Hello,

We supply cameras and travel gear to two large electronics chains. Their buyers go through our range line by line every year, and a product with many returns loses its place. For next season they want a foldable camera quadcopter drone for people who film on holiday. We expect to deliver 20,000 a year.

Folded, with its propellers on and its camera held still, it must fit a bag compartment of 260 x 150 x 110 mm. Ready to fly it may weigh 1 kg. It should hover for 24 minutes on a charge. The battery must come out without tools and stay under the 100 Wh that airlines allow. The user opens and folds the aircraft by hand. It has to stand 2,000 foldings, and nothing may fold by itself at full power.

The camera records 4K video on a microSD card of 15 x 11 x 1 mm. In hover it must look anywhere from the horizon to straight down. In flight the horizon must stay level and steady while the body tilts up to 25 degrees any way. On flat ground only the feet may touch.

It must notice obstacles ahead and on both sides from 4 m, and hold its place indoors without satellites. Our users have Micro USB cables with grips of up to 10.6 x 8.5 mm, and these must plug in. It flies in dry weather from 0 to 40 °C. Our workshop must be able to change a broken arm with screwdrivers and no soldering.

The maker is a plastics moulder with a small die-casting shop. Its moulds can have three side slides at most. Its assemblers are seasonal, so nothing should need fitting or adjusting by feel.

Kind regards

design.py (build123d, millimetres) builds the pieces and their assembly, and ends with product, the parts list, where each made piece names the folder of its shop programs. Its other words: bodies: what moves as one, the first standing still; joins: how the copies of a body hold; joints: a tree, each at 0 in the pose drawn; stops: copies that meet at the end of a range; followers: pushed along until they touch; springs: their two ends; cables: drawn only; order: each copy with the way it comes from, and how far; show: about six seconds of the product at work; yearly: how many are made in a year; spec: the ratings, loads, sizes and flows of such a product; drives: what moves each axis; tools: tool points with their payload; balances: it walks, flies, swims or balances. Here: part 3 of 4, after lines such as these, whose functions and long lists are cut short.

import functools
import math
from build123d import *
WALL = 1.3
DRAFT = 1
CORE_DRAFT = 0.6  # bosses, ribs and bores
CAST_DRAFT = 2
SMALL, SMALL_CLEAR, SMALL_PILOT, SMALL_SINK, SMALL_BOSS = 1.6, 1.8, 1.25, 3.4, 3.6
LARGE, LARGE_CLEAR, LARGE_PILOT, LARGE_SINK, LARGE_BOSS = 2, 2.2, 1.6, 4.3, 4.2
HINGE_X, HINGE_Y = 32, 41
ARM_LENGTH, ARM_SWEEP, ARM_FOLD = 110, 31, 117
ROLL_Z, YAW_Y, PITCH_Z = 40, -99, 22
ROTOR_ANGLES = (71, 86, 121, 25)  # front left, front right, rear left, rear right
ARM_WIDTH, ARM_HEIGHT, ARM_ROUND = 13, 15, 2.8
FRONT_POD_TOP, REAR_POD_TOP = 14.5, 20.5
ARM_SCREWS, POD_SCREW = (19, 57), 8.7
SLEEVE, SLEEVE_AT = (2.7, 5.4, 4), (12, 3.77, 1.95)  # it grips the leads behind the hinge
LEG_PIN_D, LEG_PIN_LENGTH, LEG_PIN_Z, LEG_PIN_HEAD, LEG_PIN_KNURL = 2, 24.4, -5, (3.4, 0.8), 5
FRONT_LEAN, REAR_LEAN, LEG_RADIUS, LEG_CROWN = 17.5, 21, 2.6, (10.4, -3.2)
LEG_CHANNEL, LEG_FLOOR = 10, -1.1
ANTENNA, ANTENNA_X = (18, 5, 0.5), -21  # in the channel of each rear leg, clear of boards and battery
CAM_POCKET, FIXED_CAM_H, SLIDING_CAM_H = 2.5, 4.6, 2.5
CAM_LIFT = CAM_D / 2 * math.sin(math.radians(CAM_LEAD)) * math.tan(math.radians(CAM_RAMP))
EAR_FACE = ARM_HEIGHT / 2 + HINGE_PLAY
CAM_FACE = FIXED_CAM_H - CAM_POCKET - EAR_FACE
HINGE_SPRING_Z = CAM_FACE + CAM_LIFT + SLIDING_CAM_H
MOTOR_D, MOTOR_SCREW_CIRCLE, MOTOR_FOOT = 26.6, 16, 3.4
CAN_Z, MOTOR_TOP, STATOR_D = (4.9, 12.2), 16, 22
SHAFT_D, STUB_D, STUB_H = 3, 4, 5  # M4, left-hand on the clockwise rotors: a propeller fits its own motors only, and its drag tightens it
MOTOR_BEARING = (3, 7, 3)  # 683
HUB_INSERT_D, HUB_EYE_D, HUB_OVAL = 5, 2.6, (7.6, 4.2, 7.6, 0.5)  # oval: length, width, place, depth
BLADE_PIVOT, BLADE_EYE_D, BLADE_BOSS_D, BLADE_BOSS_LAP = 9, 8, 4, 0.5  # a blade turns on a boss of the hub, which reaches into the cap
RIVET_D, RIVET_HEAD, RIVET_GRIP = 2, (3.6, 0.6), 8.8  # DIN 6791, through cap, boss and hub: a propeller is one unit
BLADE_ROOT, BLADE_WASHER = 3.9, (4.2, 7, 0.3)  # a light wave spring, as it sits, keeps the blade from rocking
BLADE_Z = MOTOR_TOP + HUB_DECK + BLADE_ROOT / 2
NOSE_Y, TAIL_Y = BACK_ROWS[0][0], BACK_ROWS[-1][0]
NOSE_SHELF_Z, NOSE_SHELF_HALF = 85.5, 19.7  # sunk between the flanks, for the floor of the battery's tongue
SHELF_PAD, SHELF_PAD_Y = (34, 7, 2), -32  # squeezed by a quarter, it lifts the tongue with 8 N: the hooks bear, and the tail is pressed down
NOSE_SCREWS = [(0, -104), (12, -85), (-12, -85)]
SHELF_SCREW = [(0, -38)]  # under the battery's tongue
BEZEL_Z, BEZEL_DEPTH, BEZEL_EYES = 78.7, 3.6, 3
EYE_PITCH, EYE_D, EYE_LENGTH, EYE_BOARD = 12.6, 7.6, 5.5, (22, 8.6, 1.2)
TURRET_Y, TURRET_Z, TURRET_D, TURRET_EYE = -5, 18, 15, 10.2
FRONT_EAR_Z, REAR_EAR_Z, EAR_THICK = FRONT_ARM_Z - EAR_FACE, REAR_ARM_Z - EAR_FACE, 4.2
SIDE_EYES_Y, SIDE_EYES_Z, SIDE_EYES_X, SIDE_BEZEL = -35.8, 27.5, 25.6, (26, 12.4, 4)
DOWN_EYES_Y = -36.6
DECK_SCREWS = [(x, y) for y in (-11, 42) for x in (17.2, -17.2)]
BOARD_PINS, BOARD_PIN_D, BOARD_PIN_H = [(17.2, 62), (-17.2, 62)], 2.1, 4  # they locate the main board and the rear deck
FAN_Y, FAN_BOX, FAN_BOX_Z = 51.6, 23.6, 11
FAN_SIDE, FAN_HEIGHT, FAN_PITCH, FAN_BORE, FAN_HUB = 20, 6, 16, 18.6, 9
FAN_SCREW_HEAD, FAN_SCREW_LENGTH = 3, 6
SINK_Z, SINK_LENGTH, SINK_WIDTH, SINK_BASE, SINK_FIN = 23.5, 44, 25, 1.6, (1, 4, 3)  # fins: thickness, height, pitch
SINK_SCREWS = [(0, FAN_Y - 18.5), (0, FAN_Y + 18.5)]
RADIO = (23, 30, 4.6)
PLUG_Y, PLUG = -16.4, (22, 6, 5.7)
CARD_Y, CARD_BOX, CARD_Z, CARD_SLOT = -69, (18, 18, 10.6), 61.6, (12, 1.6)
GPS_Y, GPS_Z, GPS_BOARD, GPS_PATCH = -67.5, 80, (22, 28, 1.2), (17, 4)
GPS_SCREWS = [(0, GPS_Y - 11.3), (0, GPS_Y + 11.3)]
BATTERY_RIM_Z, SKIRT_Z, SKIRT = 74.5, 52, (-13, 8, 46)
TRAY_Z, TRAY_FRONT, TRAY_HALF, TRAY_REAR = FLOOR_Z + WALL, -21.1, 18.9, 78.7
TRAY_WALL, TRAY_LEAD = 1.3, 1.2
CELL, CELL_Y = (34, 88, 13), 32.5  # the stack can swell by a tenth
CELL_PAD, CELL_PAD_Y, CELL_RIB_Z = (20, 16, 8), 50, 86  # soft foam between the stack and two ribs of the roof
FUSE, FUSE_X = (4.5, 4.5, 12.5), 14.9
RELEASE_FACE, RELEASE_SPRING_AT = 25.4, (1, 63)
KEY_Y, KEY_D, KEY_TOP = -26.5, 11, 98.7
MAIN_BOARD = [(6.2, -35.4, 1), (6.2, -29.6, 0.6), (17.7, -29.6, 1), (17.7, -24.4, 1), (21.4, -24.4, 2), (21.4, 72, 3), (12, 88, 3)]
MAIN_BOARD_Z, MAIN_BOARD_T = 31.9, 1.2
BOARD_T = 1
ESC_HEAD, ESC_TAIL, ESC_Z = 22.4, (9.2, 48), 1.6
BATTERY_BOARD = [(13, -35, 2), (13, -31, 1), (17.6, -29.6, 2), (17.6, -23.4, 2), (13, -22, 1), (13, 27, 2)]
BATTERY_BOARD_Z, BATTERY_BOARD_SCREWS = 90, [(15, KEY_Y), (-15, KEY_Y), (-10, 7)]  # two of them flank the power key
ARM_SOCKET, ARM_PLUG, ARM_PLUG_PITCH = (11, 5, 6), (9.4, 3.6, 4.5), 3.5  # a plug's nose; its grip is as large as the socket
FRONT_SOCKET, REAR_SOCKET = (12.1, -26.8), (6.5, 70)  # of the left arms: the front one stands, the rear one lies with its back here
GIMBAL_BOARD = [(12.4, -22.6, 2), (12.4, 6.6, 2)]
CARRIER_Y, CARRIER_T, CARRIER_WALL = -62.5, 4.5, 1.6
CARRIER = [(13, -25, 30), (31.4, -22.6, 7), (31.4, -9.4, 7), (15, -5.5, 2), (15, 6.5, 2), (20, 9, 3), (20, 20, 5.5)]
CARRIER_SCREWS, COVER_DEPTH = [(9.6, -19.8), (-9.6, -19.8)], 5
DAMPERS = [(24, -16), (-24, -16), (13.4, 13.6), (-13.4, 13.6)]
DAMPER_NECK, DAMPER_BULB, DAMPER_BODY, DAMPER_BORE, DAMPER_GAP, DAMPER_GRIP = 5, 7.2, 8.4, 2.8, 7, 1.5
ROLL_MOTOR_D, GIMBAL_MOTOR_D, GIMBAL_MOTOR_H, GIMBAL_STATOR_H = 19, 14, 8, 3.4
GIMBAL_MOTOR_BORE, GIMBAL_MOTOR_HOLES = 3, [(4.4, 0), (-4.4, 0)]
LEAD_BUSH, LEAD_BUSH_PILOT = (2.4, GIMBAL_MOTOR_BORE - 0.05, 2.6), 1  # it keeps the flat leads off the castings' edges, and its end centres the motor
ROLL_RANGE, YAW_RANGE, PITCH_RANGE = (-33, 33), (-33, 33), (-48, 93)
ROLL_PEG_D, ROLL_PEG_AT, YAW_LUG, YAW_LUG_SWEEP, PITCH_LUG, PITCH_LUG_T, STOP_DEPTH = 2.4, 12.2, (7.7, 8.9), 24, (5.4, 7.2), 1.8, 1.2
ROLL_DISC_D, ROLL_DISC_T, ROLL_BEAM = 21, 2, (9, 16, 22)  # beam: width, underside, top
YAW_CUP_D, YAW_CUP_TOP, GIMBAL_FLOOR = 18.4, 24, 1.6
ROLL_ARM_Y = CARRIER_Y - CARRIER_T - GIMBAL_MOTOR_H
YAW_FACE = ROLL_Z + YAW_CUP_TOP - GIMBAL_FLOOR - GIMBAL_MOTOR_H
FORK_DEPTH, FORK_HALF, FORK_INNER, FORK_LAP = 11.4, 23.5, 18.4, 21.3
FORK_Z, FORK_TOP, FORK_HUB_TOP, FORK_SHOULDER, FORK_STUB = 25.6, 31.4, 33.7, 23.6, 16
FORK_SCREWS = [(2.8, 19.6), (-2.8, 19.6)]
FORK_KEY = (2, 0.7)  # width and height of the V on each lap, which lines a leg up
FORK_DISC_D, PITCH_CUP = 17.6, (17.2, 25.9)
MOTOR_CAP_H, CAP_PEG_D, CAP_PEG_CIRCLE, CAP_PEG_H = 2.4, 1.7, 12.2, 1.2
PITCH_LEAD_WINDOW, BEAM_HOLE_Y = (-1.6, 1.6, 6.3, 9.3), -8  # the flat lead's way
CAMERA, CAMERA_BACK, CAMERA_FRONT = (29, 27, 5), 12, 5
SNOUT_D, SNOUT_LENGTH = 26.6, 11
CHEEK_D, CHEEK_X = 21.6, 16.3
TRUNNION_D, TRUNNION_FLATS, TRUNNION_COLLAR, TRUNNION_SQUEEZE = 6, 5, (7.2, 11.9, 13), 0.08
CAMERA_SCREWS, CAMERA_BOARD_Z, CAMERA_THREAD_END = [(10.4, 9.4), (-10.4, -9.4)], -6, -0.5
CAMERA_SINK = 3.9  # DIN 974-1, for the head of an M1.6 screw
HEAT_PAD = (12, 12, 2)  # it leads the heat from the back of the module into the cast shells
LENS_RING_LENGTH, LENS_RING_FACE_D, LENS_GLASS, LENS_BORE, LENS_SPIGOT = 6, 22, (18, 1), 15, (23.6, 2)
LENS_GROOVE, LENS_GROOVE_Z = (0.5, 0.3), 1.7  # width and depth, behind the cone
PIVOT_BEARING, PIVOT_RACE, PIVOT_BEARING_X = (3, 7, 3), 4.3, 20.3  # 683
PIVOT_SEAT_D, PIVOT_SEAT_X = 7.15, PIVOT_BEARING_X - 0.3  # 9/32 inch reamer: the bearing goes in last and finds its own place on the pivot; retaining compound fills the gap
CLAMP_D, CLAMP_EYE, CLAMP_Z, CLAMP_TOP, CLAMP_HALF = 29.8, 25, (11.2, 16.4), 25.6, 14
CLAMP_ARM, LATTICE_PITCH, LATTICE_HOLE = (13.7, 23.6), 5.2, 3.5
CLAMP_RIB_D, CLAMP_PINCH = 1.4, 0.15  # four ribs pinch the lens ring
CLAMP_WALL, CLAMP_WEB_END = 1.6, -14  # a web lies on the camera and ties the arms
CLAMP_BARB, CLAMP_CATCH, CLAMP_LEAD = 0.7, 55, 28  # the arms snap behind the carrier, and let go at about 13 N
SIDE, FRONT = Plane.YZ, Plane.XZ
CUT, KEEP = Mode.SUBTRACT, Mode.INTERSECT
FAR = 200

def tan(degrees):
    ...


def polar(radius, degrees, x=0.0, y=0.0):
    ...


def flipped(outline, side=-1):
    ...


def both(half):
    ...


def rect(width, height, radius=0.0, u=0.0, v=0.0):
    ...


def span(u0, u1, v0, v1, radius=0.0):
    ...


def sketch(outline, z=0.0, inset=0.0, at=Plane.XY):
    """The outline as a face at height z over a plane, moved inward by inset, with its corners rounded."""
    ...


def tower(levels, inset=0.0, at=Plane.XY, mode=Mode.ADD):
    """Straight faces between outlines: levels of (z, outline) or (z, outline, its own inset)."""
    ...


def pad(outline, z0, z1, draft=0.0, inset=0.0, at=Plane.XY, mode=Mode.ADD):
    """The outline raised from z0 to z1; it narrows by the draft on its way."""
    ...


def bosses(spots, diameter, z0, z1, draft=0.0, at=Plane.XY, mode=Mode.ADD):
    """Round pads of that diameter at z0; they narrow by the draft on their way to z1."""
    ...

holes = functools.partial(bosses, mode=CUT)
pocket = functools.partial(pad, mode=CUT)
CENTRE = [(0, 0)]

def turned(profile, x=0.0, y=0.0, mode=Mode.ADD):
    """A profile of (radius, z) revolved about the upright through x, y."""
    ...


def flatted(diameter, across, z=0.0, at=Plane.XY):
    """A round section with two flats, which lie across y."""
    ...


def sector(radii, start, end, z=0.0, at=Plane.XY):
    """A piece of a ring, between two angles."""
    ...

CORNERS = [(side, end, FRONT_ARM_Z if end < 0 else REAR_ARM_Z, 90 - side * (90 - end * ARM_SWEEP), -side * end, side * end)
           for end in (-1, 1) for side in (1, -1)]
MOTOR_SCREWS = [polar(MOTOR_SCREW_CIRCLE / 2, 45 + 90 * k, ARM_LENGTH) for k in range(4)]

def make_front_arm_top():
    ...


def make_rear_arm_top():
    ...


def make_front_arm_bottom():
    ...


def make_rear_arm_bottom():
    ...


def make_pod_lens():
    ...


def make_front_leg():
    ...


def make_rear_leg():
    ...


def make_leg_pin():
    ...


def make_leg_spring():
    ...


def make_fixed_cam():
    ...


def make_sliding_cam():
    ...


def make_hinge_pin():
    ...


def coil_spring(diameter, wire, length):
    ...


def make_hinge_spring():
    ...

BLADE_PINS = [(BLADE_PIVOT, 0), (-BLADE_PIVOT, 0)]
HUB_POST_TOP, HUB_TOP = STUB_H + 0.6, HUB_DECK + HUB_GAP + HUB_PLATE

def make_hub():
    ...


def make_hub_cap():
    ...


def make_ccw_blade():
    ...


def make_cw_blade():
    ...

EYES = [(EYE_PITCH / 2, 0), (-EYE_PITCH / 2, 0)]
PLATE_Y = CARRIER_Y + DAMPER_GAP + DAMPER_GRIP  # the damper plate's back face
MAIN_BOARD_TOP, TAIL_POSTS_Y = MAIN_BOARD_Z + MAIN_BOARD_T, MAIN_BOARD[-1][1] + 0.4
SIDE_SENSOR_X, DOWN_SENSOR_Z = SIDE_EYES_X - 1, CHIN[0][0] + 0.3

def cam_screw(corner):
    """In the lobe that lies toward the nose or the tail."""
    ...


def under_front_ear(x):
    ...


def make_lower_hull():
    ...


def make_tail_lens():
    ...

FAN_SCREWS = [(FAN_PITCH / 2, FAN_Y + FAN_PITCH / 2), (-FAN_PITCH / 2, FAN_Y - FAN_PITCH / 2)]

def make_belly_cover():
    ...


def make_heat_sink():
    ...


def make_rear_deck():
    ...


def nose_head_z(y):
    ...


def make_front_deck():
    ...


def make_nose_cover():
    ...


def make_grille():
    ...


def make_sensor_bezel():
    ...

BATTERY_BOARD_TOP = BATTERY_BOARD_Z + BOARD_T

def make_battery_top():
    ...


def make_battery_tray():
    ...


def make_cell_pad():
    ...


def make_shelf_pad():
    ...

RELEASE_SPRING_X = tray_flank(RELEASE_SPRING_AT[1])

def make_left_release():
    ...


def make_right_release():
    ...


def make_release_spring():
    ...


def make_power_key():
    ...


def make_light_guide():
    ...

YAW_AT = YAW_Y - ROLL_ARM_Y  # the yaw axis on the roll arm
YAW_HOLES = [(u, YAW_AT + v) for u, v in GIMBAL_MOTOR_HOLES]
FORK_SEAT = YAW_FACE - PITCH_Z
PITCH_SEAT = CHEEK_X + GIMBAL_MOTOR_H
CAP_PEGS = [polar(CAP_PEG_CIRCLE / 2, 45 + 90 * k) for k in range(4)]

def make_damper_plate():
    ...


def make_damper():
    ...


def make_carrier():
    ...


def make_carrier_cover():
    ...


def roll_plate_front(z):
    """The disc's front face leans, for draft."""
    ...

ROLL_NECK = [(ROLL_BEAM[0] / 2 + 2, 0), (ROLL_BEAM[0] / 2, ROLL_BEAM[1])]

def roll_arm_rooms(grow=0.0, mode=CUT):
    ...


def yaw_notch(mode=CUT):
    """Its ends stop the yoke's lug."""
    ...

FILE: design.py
def roll_arm_casting():
    width, under, top = ROLL_BEAM
    with BuildPart() as arm:
        bosses(CENTRE, ROLL_DISC_D, 0, 4, at=FRONT)
        pad(both(ROLL_NECK), 0, 4, at=FRONT)
        pad([(0, -FAR), (0, under), (roll_plate_front(under), under), (roll_plate_front(-ROLL_DISC_D), -ROLL_DISC_D)], -FAR, FAR, at=SIDE, mode=KEEP)
        with BuildPart(mode=Mode.PRIVATE) as beam:
            pad(span(-width / 2, width / 2, YAW_AT, 0), under, YAW_CUP_TOP, CAST_DRAFT + 1)
            pad([(1, under), (1, top - 3), (-7, top - 2, 4), (-13, YAW_CUP_TOP - 0.8, 4), (YAW_AT, YAW_CUP_TOP - 0.8), (YAW_AT, under)], -FAR, FAR, at=SIDE, mode=KEEP)
        add(beam.part)
        for side in (1, -1):  # gussets under the beam
            tower([(z, flipped(span(2.7 - more, width / 2 - 0.3 + more, -1, front), side)) for z, front, more in ((under - 6.5, -1.9, 0), (under, -6, 0.25))])
        turned([(0, under), (YAW_CUP_D / 2, under), (YAW_CUP_D / 2 - 0.25, YAW_CUP_TOP, 0.6), (0, YAW_CUP_TOP)], 0, YAW_AT)
        bosses([(0, ROLL_PEG_AT)], ROLL_PEG_D, -GIMBAL_MOTOR_H - STOP_DEPTH, 0.5, -CAST_DRAFT, FRONT)
        roll_arm_rooms()
        yaw_notch()
    return arm.part


def make_roll_arm():
    with BuildPart() as arm:
        add(roll_arm_casting())
        holes(YAW_HOLES, SMALL_CLEAR, 0, YAW_CUP_TOP)
        holes([(0, YAW_AT), (0, BEAM_HOLE_Y)], GIMBAL_MOTOR_BORE, ROLL_BEAM[1], YAW_CUP_TOP)
        holes(GIMBAL_MOTOR_HOLES + CAP_PEGS, SMALL_CLEAR, -1, 3, at=FRONT)
        holes(CENTRE, GIMBAL_MOTOR_BORE, -1, 3, at=FRONT)
    return arm.part


def lap_face(z):
    """Where a fork leg lies on the yoke's stub."""
    return FORK_LAP - (FORK_SHOULDER - z) * tan(CAST_DRAFT)


def fork_key(side=1, mode=Mode.ADD):
    width, height = FORK_KEY
    tower([(z, flipped([(lap_face(z) + x, y) for y, x in both([(0.3, height), (width / 2, 0), (width / 2, -0.5)])], side)) for z in (FORK_STUB, FORK_SHOULDER + 0.2)], mode=mode)


def yoke_rooms(grow=0.0, mode=CUT):
    bosses(CENTRE, CAP_PEG_CIRCLE + CAP_PEG_D + 0.2 + 2 * grow, FORK_Z - grow, FORK_SEAT - GIMBAL_FLOOR + grow, 4, mode=mode)
    pad(span(-FORK_INNER + 1, FORK_INNER - 1, -3.6, 3.6, 1.2), FORK_Z - 2, FORK_TOP - 2.2 + grow, 5, -grow, mode=mode)


YOKE_ARCH = [(FORK_INNER - 0.2, FORK_Z, 2), (FORK_INNER + 0.4, FORK_STUB)]


def yoke_casting():
    with BuildPart() as yoke:
        pad(both([*YOKE_ARCH, (lap_face(FORK_STUB), FORK_STUB), (FORK_LAP, FORK_SHOULDER), (FORK_HALF, FORK_SHOULDER),
                  (FORK_HALF - 0.3, FORK_TOP, 5)]), -FORK_DEPTH, FORK_DEPTH, at=FRONT)
        tower([(z, rect(FAR, FORK_DEPTH), abs(z - FORK_SHOULDER) * tan(CAST_DRAFT)) for z in (FORK_STUB, FORK_SHOULDER, FORK_TOP)], mode=KEEP)
        bosses(CENTRE, YAW_CUP_D, FORK_Z, FORK_HUB_TOP, CAST_DRAFT)
        holes(CENTRE, GIMBAL_MOTOR_D + 0.3, FORK_SEAT, FORK_HUB_TOP, -8)
        extrude(sector(YAW_LUG, 90 - YAW_LUG_SWEEP / 2, 90 + YAW_LUG_SWEEP / 2, FORK_HUB_TOP - 0.5), ROLL_Z + ROLL_BEAM[1] + STOP_DEPTH - PITCH_Z - FORK_HUB_TOP + 0.5, dir=(0, 0, 1))
        for side in (1, -1):
            fork_key(side)
        yoke_rooms()
    return yoke.part


def make_yoke():
    with BuildPart() as yoke:
        add(yoke_casting())
        holes(GIMBAL_MOTOR_HOLES, SMALL_CLEAR, FORK_Z, FORK_HUB_TOP)
        holes(CENTRE, GIMBAL_MOTOR_BORE, FORK_Z, FORK_HUB_TOP)
        holes(FORK_SCREWS, SMALL, -FORK_HALF, FORK_HALF, at=SIDE)
    return yoke.part


def lap_rebate(mode=CUT):
    pad([(0, FORK_STUB - 0.9), (lap_face(FORK_STUB), FORK_STUB - 0.1), (lap_face(FORK_SHOULDER + 1), FORK_SHOULDER + 1), (0, FORK_SHOULDER + 1)], -FAR, FAR, at=FRONT, mode=mode)
    fork_key(mode=mode)


def fork_leg():
    """What both legs share: a strip that laps the yoke and ends in a disc."""
    top = FORK_SHOULDER + (FORK_LAP - FORK_INNER - 0.4) * tan(CAST_DRAFT)  # it bears on the shoulder
    pad(span(-FORK_DEPTH / 2, FORK_DEPTH / 2, 0, top), FORK_INNER + 0.4, FORK_HALF, CAST_DRAFT, at=SIDE)
    bosses(CENTRE, FORK_DISC_D, FORK_INNER + 0.4, FORK_HALF, CAST_DRAFT, SIDE)
    lap_rebate()
    holes(FORK_SCREWS, SMALL_SINK, FORK_HALF - 1, FORK_HALF, -6, SIDE)


def pitch_cup_rooms(grow=0.0, mode=CUT):
    bosses(CENTRE, GIMBAL_MOTOR_D + 0.2 + 2 * grow, PITCH_SEAT + grow, PITCH_CUP[0] - 1, -3.6, SIDE, mode)
    pad(span(-1.8, 1.8, 5, FORK_STUB - 1.8, 0.8), FORK_INNER + 2.6 + grow, PITCH_CUP[0] - 1, -5, -grow, SIDE, mode)  # the lead's channel


def motor_leg_casting():
    with BuildPart() as leg:
        fork_leg()
        bosses(CENTRE, FORK_DISC_D + 0.4, FORK_INNER + 0.4, PITCH_CUP[1], CAST_DRAFT, SIDE)
        bosses(CENTRE, FORK_DISC_D + 0.4, FORK_INNER + 0.4, PITCH_CUP[0], 5, SIDE)
        pitch_cup_rooms()
        pocket(span(*PITCH_LEAD_WINDOW, 0.6), FORK_INNER + 2, PITCH_CUP[1], -CAST_DRAFT, at=SIDE)
    return leg.part


def make_motor_leg():
    with BuildPart() as leg:
        add(motor_leg_casting())
        holes(FORK_SCREWS + GIMBAL_MOTOR_HOLES + CAP_PEGS, SMALL_CLEAR, FORK_INNER, PITCH_CUP[1], at=SIDE)
        holes(CENTRE, GIMBAL_MOTOR_BORE, PITCH_SEAT, PITCH_CUP[1], at=SIDE)
    return leg.part


def pitch_groove(grow=0.0, mode=CUT):
    """Its ends stop the lug of the camera's back shell."""
    lug = math.degrees(math.atan(PITCH_LUG_T / PITCH_LUG[0]))
    extrude(sector((PITCH_LUG[0] - 0.25 - grow, PITCH_LUG[1] + 0.4 + grow), 270 - PITCH_RANGE[1] - lug - 8 * grow, 270 - PITCH_RANGE[0] + 8 * grow, FORK_INNER + 0.4, SIDE),
            STOP_DEPTH + 0.3 + grow, dir=(1, 0, 0), mode=mode)


def bearing_leg_casting():
    with BuildPart() as leg:
        fork_leg()
        pocket(span(-3.4, 3.4, 6.4, FORK_STUB - 2.2, 1), FORK_INNER + 0.4, FORK_HALF - 1.8, 6, at=SIDE)
        holes(CENTRE, PIVOT_BEARING[1] - 1.8, FORK_INNER, FORK_HALF, -4, SIDE)
        pitch_groove()
    return leg.part


def make_bearing_leg():
    with BuildPart() as leg:
        add(bearing_leg_casting())
        holes(CENTRE, PIVOT_SEAT_D, PIVOT_SEAT_X, FORK_HALF, at=SIDE)
        holes(FORK_SCREWS, SMALL_CLEAR, FORK_INNER, FORK_HALF, at=SIDE)
    return leg.part


def cap_notch(mode=CUT):
    """The flat lead leaves here."""
    pad(rect(3, 4, 0, 0, FORK_DISC_D / 2 - 1), 0, 1, mode=mode)


def make_motor_cap():
    r = FORK_DISC_D / 2 - 0.1
    with BuildPart() as cap:
        turned([(r - 1.7, 0), (r, 0), (r - 0.05, MOTOR_CAP_H, 0.4), (0.7, MOTOR_CAP_H), (0.6, MOTOR_CAP_H - 0.15), (0, MOTOR_CAP_H - 0.15),
                (0, MOTOR_CAP_H - 1), (r - 1.8, MOTOR_CAP_H - 1)])
        bosses(CAP_PEGS, CAP_PEG_D, MOTOR_CAP_H - 0.9, 0.3 - CAP_PEG_H)
        bosses(CAP_PEGS, CAP_PEG_D, 0.3 - CAP_PEG_H, -CAP_PEG_H, 35)
        cap_notch()
    return cap.part


def camera_body(way, inset=0.0):
    """The front (1) or back (-1) shell's skin, or with an inset the room inside it."""
    with BuildPart() as body:
        depth = (CAMERA_FRONT if way > 0 else CAMERA_BACK) - inset
        tower([(0, rect(*CAMERA)), (way * (depth - 1), rect(*CAMERA), depth * tan(DRAFT)), (way * depth, rect(*CAMERA), 0.9)], inset)
        if way > 0:
            bosses(CENTRE, SNOUT_D - 2 * inset, SNOUT_LENGTH + inset, 1, -CORE_DRAFT - inset / 2)
    return body.part


def trunnion_seats(mode=CUT):
    """The shells squeeze the two flats of the motor's trunnion and the round pivot; the collars of both lie inside the walls."""
    inside = TRUNNION_COLLAR[2] + 0.05
    extrude(flatted(TRUNNION_D, TRUNNION_FLATS - TRUNNION_SQUEEZE, inside, SIDE), 5, dir=(1, 0, 0), mode=mode)
    bosses(CENTRE, TRUNNION_D - TRUNNION_SQUEEZE, -inside, -inside - 5, at=SIDE, mode=mode)
    revolve(sketch(both([(inside, 0), (inside, 2.5), (inside - 0.15, CHEEK_D / 2 - 3.5)])), Axis.X, mode=mode)


def camera_shell(way):
    r, half = CHEEK_D / 2, CAMERA[0] / 2
    with BuildPart(mode=Mode.PRIVATE) as cheeks:
        revolve(sketch(both([(CHEEK_X, 0), (CHEEK_X, 4.5), (CHEEK_X - 0.2, r, 0.8), (half - 3, r + 0.1)])), Axis.X, way * 180)
    add(camera_body(way))
    add(cheeks.part)
    add(camera_body(way, WALL), mode=CUT)
    trunnion_seats()


def camera_posts(way, z0, z1):
    with BuildPart(mode=Mode.PRIVATE) as posts:
        for x, y in CAMERA_SCREWS:
            if way > 0:
                bosses([(x, y)], SMALL_BOSS, z0, z1, -DRAFT)
            else:
                pad(rect(8.5, 8.5, 2.9, x + math.copysign(1.05, x), y + math.copysign(1.05, y)), z0, z1, -CORE_DRAFT)
        pad(rect(*CAMERA), -CAMERA_BACK + 0.5, CAMERA_FRONT - 0.6, inset=0.8, mode=KEEP)
    add(posts.part)


def camera_front_casting():
    with BuildPart() as shell:
        camera_shell(1)
        camera_posts(1, CAMERA_BOARD_Z + BOARD_T, CAMERA_FRONT)
    return shell.part


def make_camera_front():
    with BuildPart() as shell:
        add(camera_front_casting())
        holes(CAMERA_SCREWS, SMALL, CAMERA_BOARD_Z + BOARD_T, CAMERA_THREAD_END)
        holes(CAMERA_SCREWS, SMALL_PILOT, CAMERA_THREAD_END, CAMERA_THREAD_END + 1)
    return shell.part


def camera_counterbores(grow=0.0, mode=CUT):
    bosses(CAMERA_SCREWS, CAMERA_SINK + 2 * grow, CAMERA_BOARD_Z - 1.2 + grow, -CAMERA_BACK - 1, -CORE_DRAFT, mode=mode)


def camera_back_casting():
    with BuildPart() as shell:
        camera_shell(-1)
        camera_posts(-1, CAMERA_BOARD_Z, -CAMERA_BACK)
        pad(rect(*HEAT_PAD[:2], 1.5), CAMERA_BOARD_Z - 0.85 * HEAT_PAD[2], 0.5 - CAMERA_BACK, -4)
        pad([(-PITCH_LUG[0], 0), (-PITCH_LUG[0] - 0.05, -PITCH_LUG_T), (0.1 - PITCH_LUG[1], -PITCH_LUG_T), (-PITCH_LUG[1], 0)], 0.5 - CHEEK_X, -FORK_INNER - 0.4 - STOP_DEPTH, at=SIDE)
        camera_counterbores()
    return shell.part


def make_camera_back():
    with BuildPart() as shell:
        add(camera_back_casting())
        holes(CAMERA_SCREWS, SMALL_CLEAR, -CAMERA_BACK, CAMERA_BOARD_Z)
    return shell.part


GLASS_SEAT = LENS_RING_LENGTH - LENS_GLASS[1] - 1
LENS_RING_OUTSIDE = [(LENS_RING_FACE_D / 2, LENS_RING_LENGTH), (SNOUT_D / 2, 2.4), (SNOUT_D / 2, 0), (LENS_SPIGOT[0] / 2, 0), (LENS_SPIGOT[0] / 2, 0.4 - LENS_SPIGOT[1]),
                     (LENS_SPIGOT[0] / 2 - 0.4, -LENS_SPIGOT[1])]
LENS_RING_INSIDE = [(LENS_BORE / 2, -LENS_SPIGOT[1]), (LENS_BORE / 2, GLASS_SEAT), (LENS_GLASS[0] / 2 + 0.05, GLASS_SEAT), (LENS_GLASS[0] / 2 + 0.05, LENS_RING_LENGTH - 0.6),
                    (LENS_GLASS[0] / 2 + 0.65, LENS_RING_LENGTH)]


def make_lens_ring():
    with BuildPart() as ring:
        turned(LENS_RING_OUTSIDE + LENS_RING_INSIDE)
        turned(span(SNOUT_D / 2 - LENS_GROOVE[1], SNOUT_D, LENS_GROOVE_Z, LENS_GROOVE_Z + LENS_GROOVE[0]), mode=CUT)
    return ring.part


PIVOT_END = PIVOT_BEARING_X + PIVOT_BEARING[2] - 0.1
PIVOT_SHOULDER_D, PIVOT_THREAD = 4.2, 6
PIVOT_OUTSIDE = [(PIVOT_BEARING[0] / 2 - 0.2, PIVOT_END), (PIVOT_BEARING[0] / 2, PIVOT_END - 0.2), (PIVOT_BEARING[0] / 2, PIVOT_BEARING_X), (PIVOT_SHOULDER_D / 2, PIVOT_BEARING_X),
                 (PIVOT_SHOULDER_D / 2, CHEEK_X + 1), (TRUNNION_COLLAR[0] / 2, CHEEK_X + 1)]
PIVOT_GROOVE = (TRUNNION_COLLAR[2], CHEEK_X + 0.1)  # the camera's wall lies in it


def make_pivot():
    with BuildPart() as pivot:
        turned([(0, PIVOT_END), *PIVOT_OUTSIDE, (TRUNNION_COLLAR[0] / 2, TRUNNION_COLLAR[1]), (0, TRUNNION_COLLAR[1])])
        turned(span(TRUNNION_D / 2, TRUNNION_COLLAR[0], *PIVOT_GROOVE), mode=CUT)
        holes(CENTRE, LARGE, PIVOT_END, PIVOT_END - PIVOT_THREAD)
        holes(CENTRE, LARGE_PILOT, PIVOT_END, TRUNNION_COLLAR[1])
    return pivot.part


CLAMP_CATCH_Z = YAW_Y - CARRIER_Y  # the carrier's back face
CLAMP_REACH = CLAMP_CATCH_Z - 3
CLAMP_RIM = CLAMP_Z[1] - 0.9
CLAMP_PLANE = Plane((0, CLAMP_TOP, CLAMP_Z[0]), (1, 0, 0), (0, tan(12), 1))


def clamp_arm_plan():
    """From the shield along the outside to the tip, and back over the barb and the shoulder that stands on the carrier."""
    grip, front = CARRIER[3][0] + 0.03, CLAMP_CATCH_Z + CARRIER_T
    crest = CLAMP_CATCH_Z - CLAMP_BARB / tan(CLAMP_CATCH)
    return [(CLAMP_HALF - CLAMP_WALL, CLAMP_Z[1]), (CLAMP_HALF, CLAMP_Z[1]), (grip + CLAMP_WALL, CLAMP_REACH), (grip - CLAMP_BARB + (crest - 0.4 - CLAMP_REACH) * tan(CLAMP_LEAD), CLAMP_REACH),
            (grip - CLAMP_BARB, crest - 0.4), (grip - CLAMP_BARB, crest), (grip, CLAMP_CATCH_Z), (grip - 0.2, front), (grip - 0.8, front)]


def make_transport_clamp():
    low, high = CLAMP_ARM
    with BuildPart() as clamp:
        with BuildPart(mode=Mode.PRIVATE) as arms:
            for side in (1, -1):
                pad(flipped(clamp_arm_plan(), side), -CLAMP_TOP, 0, at=FRONT)
            pad([(low - 0.1, CLAMP_Z[1] - 2), (CLAMP_TOP - 0.3, CLAMP_Z[0] + 0.5), (CLAMP_TOP - 0.4, 8), (high, 4), (high - 0.45, CLAMP_REACH, 1.5), (low + 0.45, CLAMP_REACH, 1.5)],
                -FAR, FAR, at=SIDE, mode=KEEP)
        with BuildPart(mode=Mode.PRIVATE) as web:
            pad([(low - 0.2, CLAMP_Z[1]), (low + 1.7, CLAMP_Z[1]), (low + 1.4, CLAMP_WEB_END), (low + 0.2, CLAMP_WEB_END)], -CLAMP_HALF, CLAMP_HALF, at=SIDE)
            pocket(rect(FAR, FAR), 0.8, 20, at=CLAMP_PLANE)
        # the lattice shield over the lens
        pad(both([(CLAMP_HALF - 0.6, 5), (CLAMP_HALF + 0.2, CLAMP_TOP, 1)]), CLAMP_Z[0] - 1, CLAMP_Z[1])
        pad(rect(FAR, FAR), 0, 1.6, at=CLAMP_PLANE, mode=KEEP)
        with BuildSketch():
            for row in range(6):
                with Locations(*[((k + row % 2 / 2) * LATTICE_PITCH, CLAMP_TOP - 1.2 - row * LATTICE_PITCH * 0.6) for k in range(-3, 3)]):
                    Polygon((LATTICE_HOLE / 2, 0), (0, LATTICE_HOLE * 0.6), (-LATTICE_HOLE / 2, 0), (0, -LATTICE_HOLE * 0.6))
            add(sketch(span(1.9 - CLAMP_HALF, CLAMP_HALF - 1.9, 0, CLAMP_TOP - 1.2)), mode=KEEP)
            Circle(CLAMP_D / 2 + 0.3, mode=CUT)
        extrude(amount=CLAMP_Z[1] + 1, mode=CUT)
        add([arms.part, web.part])
        turned([(0, CLAMP_Z[0]), (CLAMP_D / 2 - 0.1, CLAMP_Z[0]), (CLAMP_D / 2, CLAMP_RIM), (CLAMP_D / 2 - 0.2, CLAMP_Z[1] + 0.4, 0.7), (0, CLAMP_Z[1] + 0.4)])
        turned([(0, CLAMP_Z[0] - 2), (SNOUT_D / 2 + 0.25, CLAMP_Z[0] - 2), (SNOUT_D / 2 + 0.15, CLAMP_Z[0] + 2.6), (CLAMP_EYE / 2, CLAMP_Z[1] - 1.4),
                (CLAMP_EYE / 2 + 0.5, CLAMP_Z[1] + 1), (0, CLAMP_Z[1] + 1)], mode=CUT)
        bosses([polar(SNOUT_D / 2 + CLAMP_RIB_D / 2 - CLAMP_PINCH, 45 + 90 * k) for k in range(4)], CLAMP_RIB_D, CLAMP_Z[0] + 3.4, CLAMP_Z[0], DRAFT)
    return clamp.part


# ---------------------------------------------------------------- circuit boards

ESC_SCREW = [(POD_SCREW, 0)]


def make_speed_controller():
    with BuildPart() as board:
        with BuildSketch() as outline:
            Circle(ESC_HEAD / 2)
            add(sketch(span(-ESC_TAIL[1], 0, -ESC_TAIL[0] / 2, ESC_TAIL[0] / 2, 1)))
            fillet([v for v in outline.vertices() if abs(math.hypot(v.X, v.Y) - ESC_HEAD / 2) < 0.01 and v.X < 0], 1)
        extrude(amount=BOARD_T)
        holes(ESC_SCREW, SMALL_CLEAR, 0, BOARD_T)
    return board.part


def circuit_board(half, screws, hole, thickness):
    with BuildPart() as board:
        pad(both(half), 0, thickness)
        holes(screws, hole, 0, thickness)
    return board.part


def make_main_board():
    return circuit_board(MAIN_BOARD, DECK_SCREWS + BOARD_PINS, LARGE_CLEAR, MAIN_BOARD_T)


def make_battery_board():
    return circuit_board(BATTERY_BOARD, BATTERY_BOARD_SCREWS, SMALL_CLEAR, BOARD_T)


def make_gimbal_board():
    return circuit_board(GIMBAL_BOARD, CARRIER_SCREWS, SMALL_CLEAR, BOARD_T)


# ---------------------------------------------------------------- bought parts


def screw(diameter, length, tapping=True):
    """A pan head with a cross recess: a thread-forming screw, or a machine screw to ISO 7045."""
    r, head, high = diameter / 2, diameter * (0.95 if tapping else 1), diameter * (0.83 if tapping else 0.8)
    tip = [(0.2 * r, -length), (r, 0.8 * diameter - length)] if tapping else [(0.75 * r, -length), (r, 0.12 * diameter - length)]
    with BuildPart() as part:
        turned([(0, -length), *tip, (r, 0), (head, 0), (head, high * 0.55), (head * 0.65, high), (0, high)])
        for size in ((diameter, diameter / 4), (diameter / 4, diameter)):
            pocket(rect(*size), high * 0.45, high)
    return part.part


def make_fan_screw():
    """Countersunk and thread-forming; its origin is the top of its head."""
    r, head = SMALL / 2, FAN_SCREW_HEAD / 2
    with BuildPart() as part:
        turned([(0, -FAN_SCREW_LENGTH), (0.2 * r, -FAN_SCREW_LENGTH), (r, 0.8 * SMALL - FAN_SCREW_LENGTH), (r, r - head), (head, 0), (0, 0)])
        for size in ((SMALL, SMALL / 4), (SMALL / 4, SMALL)):
            pocket(rect(*size), -0.5, 0)
    return part.part


def make_blade_rivet():
    """Semi-tubular, as it sits with its end rolled over; its origin is under its head."""
    r, (head, high), grip = RIVET_D / 2, RIVET_HEAD, RIVET_GRIP
    with BuildPart() as rivet:
        turned([(0, high), (head / 4, high * 0.85), (head / 2, high / 4), (head / 2, 0), (r, 0), (r, -grip), (1.6 * r, -grip), (1.5 * r, -grip - 0.35), (0.8 * r, -grip - 0.35), (0.7 * r, 0.4 - grip), (0, 0.7 - grip)])
    return rivet.part


def make_cable_sleeve():
    with BuildPart() as band:
        pad(rect(*SLEEVE[:2], 1), 0, SLEEVE[2], at=SIDE)
        pocket(rect(*SLEEVE[:2], 1), 0, SLEEVE[2], inset=0.55, at=SIDE)
    return band.part


def sleeve(inner, outer, length):
    return coil_spring(outer, (outer - inner) / 2, length)


def make_motor_base():
    r = MOTOR_D / 2
    with BuildPart() as base:
        turned([(0, 0), (r - 2.6, 0), (r, MOTOR_FOOT - 0.8), (r, CAN_Z[0] - 0.3), (r - 1.5, CAN_Z[0] - 0.3), (r - 1.5, MOTOR_FOOT), (4.5, MOTOR_FOOT), (4.5, CAN_Z[1]), (0, CAN_Z[1])])
        for k in range(4):
            pocket([polar(radius, 90 * k + a) for radius, a in ((6, -18), (r + 3, -32), (r + 3, 32), (6, 18))], 0, MOTOR_FOOT - 0.4)
            pocket([polar(radius, 90 * k + a) for radius, a in ((6, -18), (r - 1.7, -26), (r - 1.7, 0), (r - 1.7, 26), (6, 18))], 0, MOTOR_FOOT)
        holes([(x - ARM_LENGTH, y) for x, y in MOTOR_SCREWS], LARGE, 0, MOTOR_FOOT)
        holes(CENTRE, MOTOR_BEARING[1], 0, CAN_Z[1])
    return base.part


def make_motor_windings():
    with BuildPart() as stator:
        turned([(4.5, MOTOR_FOOT + 0.6), (STATOR_D / 2 - 1, MOTOR_FOOT + 0.6, 1), (STATOR_D / 2 - 1, CAN_Z[0] + 0.3), (STATOR_D / 2, CAN_Z[0] + 0.3), (STATOR_D / 2, CAN_Z[1] - 0.3),
                (STATOR_D / 2 - 1, CAN_Z[1] - 0.3), (STATOR_D / 2 - 1, CAN_Z[1] + 0.9, 1), (4.5, CAN_Z[1] + 0.9)])
        with BuildSketch():
            with PolarLocations(STATOR_D / 2 - 2, 12):
                Rectangle(6, 0.9)
        extrude(amount=MOTOR_TOP, mode=CUT)
    return stator.part


def make_motor_can():
    """The steel ring with its fourteen magnets."""
    with BuildPart() as can:
        with BuildSketch(Plane.XY.offset(CAN_Z[0])):
            Circle(MOTOR_D / 2)
            Circle(STATOR_D / 2 + 0.25, mode=CUT)
            with PolarLocations(STATOR_D / 2 + 0.5, 14):
                Rectangle(1.8, 1, mode=CUT)
        extrude(amount=CAN_Z[1] - CAN_Z[0])
    return can.part


def make_motor_bell():
    r = MOTOR_D / 2
    with BuildPart() as bell:
        turned([(0, 0.4), (SHAFT_D / 2, 0.4), (SHAFT_D / 2, CAN_Z[1]), (2.1, CAN_Z[1]), (2.1, CAN_Z[1] + 1.4), (r - 3.2, CAN_Z[1] + 1.4), (r - 1.6, CAN_Z[1]), (r, CAN_Z[1]), (r, CAN_Z[1] + 1.3),
                (r - 4, MOTOR_TOP - 0.9), (4.4, MOTOR_TOP - 0.9), (4, MOTOR_TOP), (0, MOTOR_TOP)])
        for k in range(6):
            pocket([(*polar(radius, 60 * k + a), 0.8) for radius, a in ((4.6, -21), (r - 0.6, -26), (r - 0.6, 0), (r - 0.6, 26), (4.6, 21))], CAN_Z[1] + 0.2, MOTOR_TOP)
        turned([(0, MOTOR_TOP), (STUB_D / 2, MOTOR_TOP), (STUB_D / 2, MOTOR_TOP + STUB_H - 0.4), (STUB_D / 2 - 0.4, MOTOR_TOP + STUB_H), (0, MOTOR_TOP + STUB_H)])
    return bell.part


def gimbal_stator(diameter):
    with BuildPart() as stator:
        turned([(GIMBAL_MOTOR_BORE / 2, 0), (diameter / 2, 0), (diameter / 2, GIMBAL_STATOR_H), (2.5, GIMBAL_STATOR_H), (2.5, GIMBAL_MOTOR_H - 1.5), (GIMBAL_MOTOR_BORE / 2, GIMBAL_MOTOR_H - 1.5)])
        holes(GIMBAL_MOTOR_HOLES, SMALL, 0, GIMBAL_STATOR_H - 0.4)
    return stator.part


def gimbal_rotor(diameter, trunnion=False):
    top, low = GIMBAL_MOTOR_H, GIMBAL_STATOR_H + 0.3
    with BuildPart() as rotor:
        turned([(2.53, low), (diameter / 2, low), (diameter / 2, top, 0.3), (0, top), (0, top - 1.47), (2.53, top - 1.47)])
        if trunnion:
            extrude(flatted(TRUNNION_D, TRUNNION_FLATS, top), CHEEK_X - TRUNNION_COLLAR[2], dir=(0, 0, 1))
            bosses(CENTRE, TRUNNION_COLLAR[0], top + CHEEK_X - TRUNNION_COLLAR[2], top + CHEEK_X - TRUNNION_COLLAR[1])
        else:
            holes(GIMBAL_MOTOR_HOLES, SMALL, top, top - 3)
        holes(CENTRE, GIMBAL_MOTOR_BORE, 0, 2 * top)
    return rotor.part


def make_camera_module():
    with BuildPart() as module:
        pad(rect(CAMERA[0] - 4.4, CAMERA[1] - 4.4, 2), CAMERA_BOARD_Z, CAMERA_BOARD_Z + BOARD_T)
        pad(rect(14, 14, 1), CAMERA_BOARD_Z + BOARD_T, 2)
        turned([(0, 2), (6, 2), (6, 9), (7, 9), (7, SNOUT_LENGTH + GLASS_SEAT - 0.4), (5.6, SNOUT_LENGTH + GLASS_SEAT - 0.4), (4, SNOUT_LENGTH + 2), (0, SNOUT_LENGTH + 2.9)])  # M12 x 0.5 lens
        holes(CAMERA_SCREWS, SMALL_CLEAR, CAMERA_BOARD_Z, 0)
    return module.part


def make_lens_glass():
    with BuildPart() as glass:
        bosses(CENTRE, LENS_GLASS[0], 0, LENS_GLASS[1])
    return glass.part


def make_range_sensor():
    r = EYE_D / 2
    with BuildPart() as sensor:
        pad(rect(*EYE_BOARD[:2], 3), -EYE_LENGTH - EYE_BOARD[2], -EYE_LENGTH)
        for x, _ in EYES:
            turned([(0, -EYE_LENGTH), (r, -EYE_LENGTH), (r, 0), (r - 0.7, 0), (r - 1, -0.9), (1.5, -0.3), (0, -0.2)], x)
    return sensor.part


def make_flow_camera():
    with BuildPart() as camera:
        turned([(0, 0.6), (3, 0.9), (3.6, 0), (TURRET_EYE / 2 - 0.05, 0), (TURRET_EYE / 2 - 0.05, WALL), (6, WALL), (6, 6), (0, 6)])
        pad(rect(14, 14, 1), 6, 7)
    return camera.part


def make_receiver():
    with BuildPart() as receiver:
        pad(rect(*GPS_BOARD[:2], 2), 0, GPS_BOARD[2])
        pad(rect(GPS_PATCH[0], GPS_PATCH[0], 1.5), GPS_BOARD[2], GPS_BOARD[2] + GPS_PATCH[1])
        pad(rect(12, 14, 0.5), 0, -2.4)
        holes([(x, y - GPS_Y) for x, y in GPS_SCREWS], SMALL_CLEAR, 0, GPS_BOARD[2])
    return receiver.part


def make_card_socket():
    """For a microSD card, 15 x 11 x 1."""
    with BuildPart() as socket:
        pad(rect(15, 14.4, 0.5), 0, 2.8)
        pocket(span(-6, 8, -5.6, 5.6), 1.2, 2.2)
    return socket.part


def block(width, length, height, radius=0.5):
    with BuildPart() as part:
        pad(rect(width, length, radius), 0, height)
    return part.part


def make_cell():
    with BuildPart() as cell:
        pad(span(-CELL[0] / 2, CELL[0] / 2, 0, CELL[2], 2), -CELL[1] / 2, CELL[1] / 2, at=FRONT)
    return cell.part


BLADE_CONTACTS = [(3.2 * k - 8, 0) for k in range(6)]


def make_battery_plug():
    with BuildPart() as plug:
        pad(rect(*PLUG[:2], 0.6), 0, PLUG[2])
        for x, y in BLADE_CONTACTS:
            pad(rect(0.6, 4, 0, x, y), PLUG[2], PLUG[2] + 7)
    return plug.part


def make_battery_socket():
    with BuildPart() as socket:
        pad(rect(*PLUG[:2]), 0, TRAY_WALL)
        pad(rect(PLUG[0] + 3, PLUG[1], 0.6), TRAY_WALL, 9)
        for x, y in BLADE_CONTACTS:
            pocket(rect(0.6, 4.4, 0, x, y), 0, 7)
    return socket.part

def arm_plug_nose(z0, z1, mode=Mode.ADD, tight=0.0):
    """Two cut corners key it."""
    width, thick = ARM_PLUG[0] / 2, ARM_PLUG[1] / 2
    pad([(width - 1.2, -thick), (width, 1.2 - thick), (width, thick - 1.2), (width - 1.2, thick), (-width, thick), (-width, -thick)], z0, z1, inset=-tight / 2, mode=mode)


def make_arm_socket():
    with BuildPart() as socket:
        pad(rect(*ARM_SOCKET[:2], 0.6), 0, ARM_SOCKET[2])
        arm_plug_nose(ARM_SOCKET[2], ARM_SOCKET[2] - ARM_PLUG[2], CUT)
    return socket.part


def make_arm_plug():
    with BuildPart() as plug:
        arm_plug_nose(ARM_SOCKET[2], ARM_SOCKET[2] - ARM_PLUG[2], tight=0.02)
        pad(rect(*ARM_SOCKET[:2], 0.6), ARM_SOCKET[2], 2 * ARM_SOCKET[2])
    return plug.part


def make_fan_frame():
    with BuildPart() as frame:
        pad(rect(FAN_SIDE, FAN_SIDE, 1.8), 0, FAN_HEIGHT)
        holes(CENTRE, FAN_BORE, 0, FAN_HEIGHT)
        bosses(CENTRE, FAN_HUB, FAN_HEIGHT - 1, FAN_HEIGHT)
        pad(rect(FAN_SIDE - 1, 1.6), FAN_HEIGHT - 1, FAN_HEIGHT)
        bosses(CENTRE, 1.5, 1.5, FAN_HEIGHT)
        holes([(x, y - FAN_Y) for x, y in FAN_SCREWS], SMALL_PILOT, 0, FAN_HEIGHT)
    return frame.part


def make_fan_rotor():
    with BuildPart() as rotor:
        for k in range(7):
            pad([(-2.4, 0.8), (-1.6, 0.8), (2.4, FAN_HEIGHT - 1.5), (1.6, FAN_HEIGHT - 1.5)], 3.4, FAN_BORE / 2 - 0.7, at=SIDE.rotated((0, 0, 360 / 7 * k)))
        bosses(CENTRE, FAN_HUB, 0.5, FAN_HEIGHT - 1.3)
        holes(CENTRE, 1.56, 1.47, FAN_HEIGHT)
    return rotor.part


# ---------------------------------------------------------------- places

UP = Rot(180, 0, 0)  # a screw that points along +z


def facing(x, y, z, way, across=(0, 1, 0)):
    return Location(Plane((x, y, z), across, way))


def forward(y, z):
    return facing(0, y, z, (0, -1, 0), (1, 0, 0))


def on(frame, spots, z, turn=Location()):
    return [frame * Pos(u, v, z) * turn for u, v in spots]


HULL = Location()
ARMS = [Location((side * HINGE_X, end * HINGE_Y, z), (0, 0, heading)) for side, end, z, heading, *_ in CORNERS]
LEG_FOLDS = [90 + FRONT_LEAN] * 2 + [90 + REAR_LEAN] * 2
LEGS = [arm * Pos(ARM_LENGTH, 0, LEG_PIN_Z) * Rot(0, -fold, 0) for arm, fold in zip(ARMS, LEG_FOLDS)]
PODS = [arm * Pos(ARM_LENGTH, 0, FRONT_POD_TOP if k < 2 else REAR_POD_TOP) for k, arm in enumerate(ARMS)]
ROTORS = [Location(pod.position, (0, 0, angle)) for pod, angle in zip(PODS, ROTOR_ANGLES)]
BLADES = [[rotor * Rot(0, 0, turn) * Pos(BLADE_PIVOT, 0, BLADE_Z) for turn in (0, 180)] for rotor in ROTORS]
CW, CCW = ([k for k, corner in enumerate(CORNERS) if corner[5] == sense] for sense in (-1, 1))
CARRIER_AT, PLATE_AT, CAMERA_AT = forward(CARRIER_Y, ROLL_Z), forward(PLATE_Y, ROLL_Z), forward(YAW_Y, PITCH_Z)
FORK_AT = Pos(0, YAW_Y, PITCH_Z)
ROLL_MOTOR_AT = CARRIER_AT * Pos(0, 0, CARRIER_T)
YAW_MOTOR_AT = Pos(0, YAW_Y, YAW_FACE + GIMBAL_MOTOR_H) * UP
PITCH_MOTOR_AT = facing(PITCH_SEAT, YAW_Y, PITCH_Z, (-1, 0, 0))
PIVOT_AT = facing(0, YAW_Y, PITCH_Z, (-1, 0, 0))
MOTOR_CAPS = [forward(ROLL_ARM_Y - ROLL_DISC_T, ROLL_Z) * Rot(DRAFT, 0, 0), FORK_AT * Pos(0, 0, FORK_Z) * UP, facing(PITCH_CUP[1], YAW_Y, PITCH_Z, (1, 0, 0))]
BEZEL_AT = forward(NOSE_Y + (BEZEL_Z - BATTERY_RIM_Z) * tan(DRAFT), BEZEL_Z) * Rot(-DRAFT, 0, 0)
RANGE_SENSORS = [BEZEL_AT * Pos(0, 0, BEZEL_EYES), *[facing(side * SIDE_SENSOR_X, SIDE_EYES_Y, SIDE_EYES_Z, (side, 0, 0)) for side in (1, -1)],
                 facing(0, DOWN_EYES_Y, DOWN_SENSOR_Z, (0, 0, -1))]
FAN_AT = Pos(0, FAN_Y, FAN_BOX_Z + WALL)
ARM_SOCKETS = [*[Pos(side * FRONT_SOCKET[0], FRONT_SOCKET[1], MAIN_BOARD_TOP) for side in (1, -1)],
               *[facing(side * REAR_SOCKET[0], REAR_SOCKET[1], MAIN_BOARD_TOP + ARM_SOCKET[1] / 2, (0, -1, 0), (1, 0, 0)) for side in (1, -1)]]
CELL_Z, CELL_FRONT = TRAY_Z + TRAY_WALL, CELL_Y - CELL[1] / 2
FUSE_AT = Pos(FUSE_X, CELL_FRONT - FUSE[1] / 2, CELL_Z + CELL[2] - FUSE[2] / 2)
IN_STATOR, IN_ROTOR = Pos(0, 0, LEAD_BUSH_PILOT) * UP, Pos(0, 0, GIMBAL_MOTOR_H - LEAD_BUSH_PILOT)
LEAD_BUSHES = [ROLL_MOTOR_AT * IN_STATOR, ROLL_MOTOR_AT * IN_ROTOR, Pos(0, ROLL_ARM_Y + BEAM_HOLE_Y, ROLL_Z + ROLL_BEAM[1] + 2), YAW_MOTOR_AT * IN_STATOR, YAW_MOTOR_AT * IN_ROTOR,
               PITCH_MOTOR_AT * IN_STATOR]

CAM_SCREWS = [Pos(at.X, at.Y, under_front_ear(at.X) if at.Y < 0 else REAR_EAR_Z - EAR_THICK) * UP for at in map(cam_screw, CORNERS)]
SMALL_SCREWS = [*[place for arm in ARMS for place in on(arm, [(x, 0) for x in ARM_SCREWS], -1.8, UP) + on(arm, [(ARM_LENGTH + POD_SCREW, 0)], ESC_Z - 1.2, UP)],
                *[Pos(x, y, nose_head_z(y)) * UP for x, y in NOSE_SCREWS], *on(HULL, GPS_SCREWS, GPS_Z + GPS_BOARD[2]), *on(HULL, SINK_SCREWS, SINK_Z + SINK_BASE),
                *on(HULL, SHELF_SCREW, NOSE_SHELF_Z)]
GIMBAL_SCREWS = [*on(ROLL_MOTOR_AT, GIMBAL_MOTOR_HOLES, -CARRIER_WALL, UP), *on(ROLL_MOTOR_AT, GIMBAL_MOTOR_HOLES, GIMBAL_MOTOR_H + ROLL_DISC_T),
                 *on(YAW_MOTOR_AT, GIMBAL_MOTOR_HOLES, -GIMBAL_FLOOR, UP), *on(YAW_MOTOR_AT, GIMBAL_MOTOR_HOLES, GIMBAL_MOTOR_H + GIMBAL_FLOOR),
                 *on(PITCH_MOTOR_AT, GIMBAL_MOTOR_HOLES, PITCH_SEAT - PITCH_CUP[1], UP),
                 *[FORK_AT * facing(side * (FORK_HALF - 1), y, z, (side, 0, 0)) for side in (1, -1) for y, z in FORK_SCREWS]]

if __name__ == "__main__":
    front_top, rear_top, front_bottom, rear_bottom = make_front_arm_top(), make_rear_arm_top(), make_front_arm_bottom(), make_rear_arm_bottom()
    front_leg, rear_leg, pod_lens, controller, cable_sleeve = make_front_leg(), make_rear_leg(), make_pod_lens(), make_speed_controller(), make_cable_sleeve()
    fixed_cam, sliding_cam, hinge_spring, release_spring, leg_spring = make_fixed_cam(), make_sliding_cam(), make_hinge_spring(), make_release_spring(), make_leg_spring()
    motor_base, windings, motor_can, bell = make_motor_base(), make_motor_windings(), make_motor_can(), make_motor_bell()
    hub, hub_cap, cw_blade, ccw_blade = make_hub(), make_hub_cap(), make_cw_blade(), make_ccw_blade()
    hinge_pin, leg_pin, rivet, blade_washer, insert = make_hinge_pin(), make_leg_pin(), make_blade_rivet(), sleeve(*BLADE_WASHER), sleeve(STUB_D, HUB_INSERT_D, STUB_H)
    small_screw, short_screw, long_screw, hull_screw, cover_screw = screw(SMALL, 6), screw(SMALL, 5), screw(SMALL, 8), screw(LARGE, 7), screw(LARGE, 6)
    motor_screw, camera_screw, gimbal_screw, fan_screw, lead_bush = screw(LARGE, 5, False), screw(SMALL, 6, False), screw(SMALL, 4, False), make_fan_screw(), sleeve(*LEAD_BUSH)
    motor_bearing, damper, motor_cap, sensor, cell, antenna = sleeve(*MOTOR_BEARING), make_damper(), make_motor_cap(), make_range_sensor(), make_cell(), block(*ANTENNA)
    arm_socket, arm_plug = make_arm_socket(), make_arm_plug()
    assembly = Compound(children=[
        make_lower_hull(),  # Lower hull-1
        make_tail_lens(),  # Tail lens-1
        make_belly_cover(),  # Belly cover-1
        make_rear_deck(),  # Rear deck-1
        make_front_deck(),  # Front deck-1
        make_nose_cover(),  # Nose cover-1
        make_grille(),  # Grille-1
        Pos(0, SHELF_PAD_Y, NOSE_SHELF_Z) * make_shelf_pad(),  # Shelf pad-1
        BEZEL_AT * make_sensor_bezel(),  # Sensor bezel-1
        Pos(0, 0, MAIN_BOARD_Z) * make_main_board(),  # Main board-1
        Pos(0, PLUG_Y, MAIN_BOARD_TOP) * make_battery_plug(),  # Battery plug-1
        *[place * arm_socket for place in ARM_SOCKETS[:2]],  # Upright arm socket
        *[place * arm_socket for place in ARM_SOCKETS[2:]],  # Right-angle arm socket
        *[place * arm_plug for place in ARM_SOCKETS],  # Arm plug
        *[place * sensor for place in RANGE_SENSORS],  # Range sensor
        Pos(0, TURRET_Y, TURRET_Z) * make_flow_camera(),  # Flow camera-1
        Pos(0, GPS_Y, GPS_Z) * make_receiver(),  # Satellite receiver-1
        Pos(CARD_BOX[2], CARD_Y, CARD_Z + WALL) * make_card_socket(),  # Card socket-1
        Pos(0, FAN_Y, SINK_Z) * make_heat_sink(),  # Heat sink-1
        Pos(0, FAN_Y, SINK_Z + SINK_BASE) * block(*RADIO),  # Radio-1
        FAN_AT * make_fan_frame(),  # Fan frame-1
        FAN_AT * make_fan_rotor(),  # Fan rotor-1
        # battery
        make_battery_top(),  # Battery top-1
        make_battery_tray(),  # Battery tray-1
        *[Pos(0, CELL_Y, CELL_Z + k * CELL[2]) * cell for k in range(3)],  # Cell
        FUSE_AT * block(*FUSE),  # Pack fuse-1
        Pos(0, CELL_PAD_Y, CELL_Z + 3 * CELL[2]) * make_cell_pad(),  # Cell pad-1
        Pos(0, 0, BATTERY_BOARD_Z) * make_battery_board(),  # Battery board-1
        Pos(0, PLUG_Y, TRAY_Z) * make_battery_socket(),  # Battery socket-1
        Pos(0, KEY_Y, BATTERY_BOARD_TOP) * make_power_key(),  # Power key-1
        make_light_guide(),  # Light guide-1
        make_left_release(),  # Left release-1
        make_right_release(),  # Right release-1
        *[facing(side * RELEASE_SPRING_X, *RELEASE_SPRING_AT, (side, 0, 0)) * release_spring for side in (1, -1)],  # Release spring
        # arms, hinges and legs
        *[arm * front_top for arm in ARMS[:2]],  # Front arm top
        *[arm * rear_top for arm in ARMS[2:]],  # Rear arm top
        *[arm * front_bottom for arm in ARMS[:2]],  # Front arm bottom
        *[arm * rear_bottom for arm in ARMS[2:]],  # Rear arm bottom
        *[arm * Pos(SLEEVE_AT[0], -corner[4] * SLEEVE_AT[1], SLEEVE_AT[2]) * cable_sleeve for arm, corner in zip(ARMS, CORNERS)],  # Cable sleeve
        *[arm * pod_lens for arm in ARMS],  # Pod lens
        *[arm * Pos(ARM_LENGTH, 0, ESC_Z) * controller for arm in ARMS],  # Speed controller
        *[place * front_leg for place in LEGS[:2]],  # Front leg
        *[place * rear_leg for place in LEGS[2:]],  # Rear leg
        *[place * Pos(ANTENNA_X, 0, LEG_FLOOR) * antenna for place in LEGS[2:]],  # Antenna
        *[place * Rot(-90, 0, 0) * Pos(0, 0, LEG_PIN_LENGTH / 2) * leg_pin for place in LEGS],  # Leg pin
        *[place * Rot(-90, 0, 0) * Pos(0, 0, ARM_WIDTH / 2) * leg_spring for place in LEGS],  # Leg spring
        *[arm * Pos(0, 0, CAM_FACE) * Rot(0, 0, corner[4] * ARM_FOLD / 2) * fixed_cam for arm, corner in zip(ARMS, CORNERS)],  # Fixed cam
        *[arm * Pos(0, 0, CAM_FACE + CAM_LIFT) * sliding_cam for arm in ARMS],  # Sliding cam
        *[arm * Pos(0, 0, HINGE_SPRING_Z) * hinge_spring for arm in ARMS],  # Hinge spring
        *[arm * Pos(0, 0, -EAR_FACE - CAM_POCKET) * hinge_pin for arm in ARMS],  # Hinge pin
        # flight motors and propellers
        *[pod * motor_base for pod in PODS],  # Motor base
        *[pod * windings for pod in PODS],  # Motor stator
        *[pod * Pos(0, 0, z) * motor_bearing for pod in PODS for z in (0.4, CAN_Z[1] - MOTOR_BEARING[2])],  # Motor bearing
        *[rotor * motor_can for rotor in ROTORS],  # Motor magnet ring
        *[ROTORS[k] * bell for k in CCW],  # Motor bell
        *[ROTORS[k] * bell for k in CW],  # Left-hand motor bell
        *[ROTORS[k] * Pos(0, 0, MOTOR_TOP) * insert for k in CCW],  # Hub insert
        *[ROTORS[k] * Pos(0, 0, MOTOR_TOP) * insert for k in CW],  # Left-hand hub insert
        *[rotor * Pos(0, 0, MOTOR_TOP) * hub for rotor in ROTORS],  # Hub
        *[rotor * Pos(0, 0, MOTOR_TOP) * hub_cap for rotor in ROTORS],  # Hub cap
        *[place * cw_blade for k in CW for place in BLADES[k]],  # Clockwise blade
        *[place * ccw_blade for k in CCW for place in BLADES[k]],  # Anticlockwise blade
        *[place * rivet for rotor in ROTORS for place in on(rotor, BLADE_PINS, MOTOR_TOP + HUB_TOP - HUB_OVAL[3])],  # Blade rivet
        *[place * blade_washer for rotor in ROTORS for place in on(rotor, BLADE_PINS, BLADE_Z + BLADE_ROOT / 2)],  # Blade washer
        # gimbal and camera
        PLATE_AT * make_damper_plate(),  # Damper plate-1
        *[place * damper for place in on(CARRIER_AT, DAMPERS, -DAMPER_GAP / 2)],  # Damper
        CARRIER_AT * make_carrier(),  # Carrier-1
        CARRIER_AT * make_carrier_cover(),  # Carrier cover-1
        CARRIER_AT * Pos(0, 0, BOARD_T) * Rot(0, 180, 0) * make_gimbal_board(),  # Gimbal board-1
        ROLL_MOTOR_AT * gimbal_stator(ROLL_MOTOR_D),  # Roll stator-1
        ROLL_MOTOR_AT * gimbal_rotor(ROLL_MOTOR_D),  # Roll rotor-1
        Pos(0, ROLL_ARM_Y, ROLL_Z) * make_roll_arm(),  # Roll arm-1
        YAW_MOTOR_AT * gimbal_stator(GIMBAL_MOTOR_D),  # Yaw stator-1
        YAW_MOTOR_AT * gimbal_rotor(GIMBAL_MOTOR_D),  # Yaw rotor-1
        FORK_AT * make_yoke(),  # Yoke-1
        FORK_AT * make_motor_leg(),  # Fork motor leg-1
        FORK_AT * Rot(0, 0, 180) * make_bearing_leg(),  # Fork bearing leg-1
        PITCH_MOTOR_AT * gimbal_stator(GIMBAL_MOTOR_D),  # Pitch stator-1
        PITCH_MOTOR_AT * Rot(0, 0, 90) * gimbal_rotor(GIMBAL_MOTOR_D, True),  # Pitch rotor-1
        *[place * motor_cap for place in MOTOR_CAPS],  # Motor cap
        *[place * lead_bush for place in LEAD_BUSHES],  # Lead bush
        PIVOT_AT * make_pivot(),  # Pivot-1
        PIVOT_AT * Pos(0, 0, PIVOT_BEARING_X) * sleeve(PIVOT_BEARING[0], PIVOT_RACE, PIVOT_BEARING[2]),  # Pivot bearing inner ring-1
        PIVOT_AT * Pos(0, 0, PIVOT_BEARING_X) * sleeve(PIVOT_RACE + 0.1, *PIVOT_BEARING[1:]),  # Pivot bearing outer ring-1
        CAMERA_AT * make_camera_front(),  # Camera front-1
        CAMERA_AT * make_camera_back(),  # Camera back-1
        CAMERA_AT * make_camera_module(),  # Camera module-1
        CAMERA_AT * Pos(0, 0, CAMERA_BOARD_Z - HEAT_PAD[2]) * block(*HEAT_PAD),  # Heat pad-1
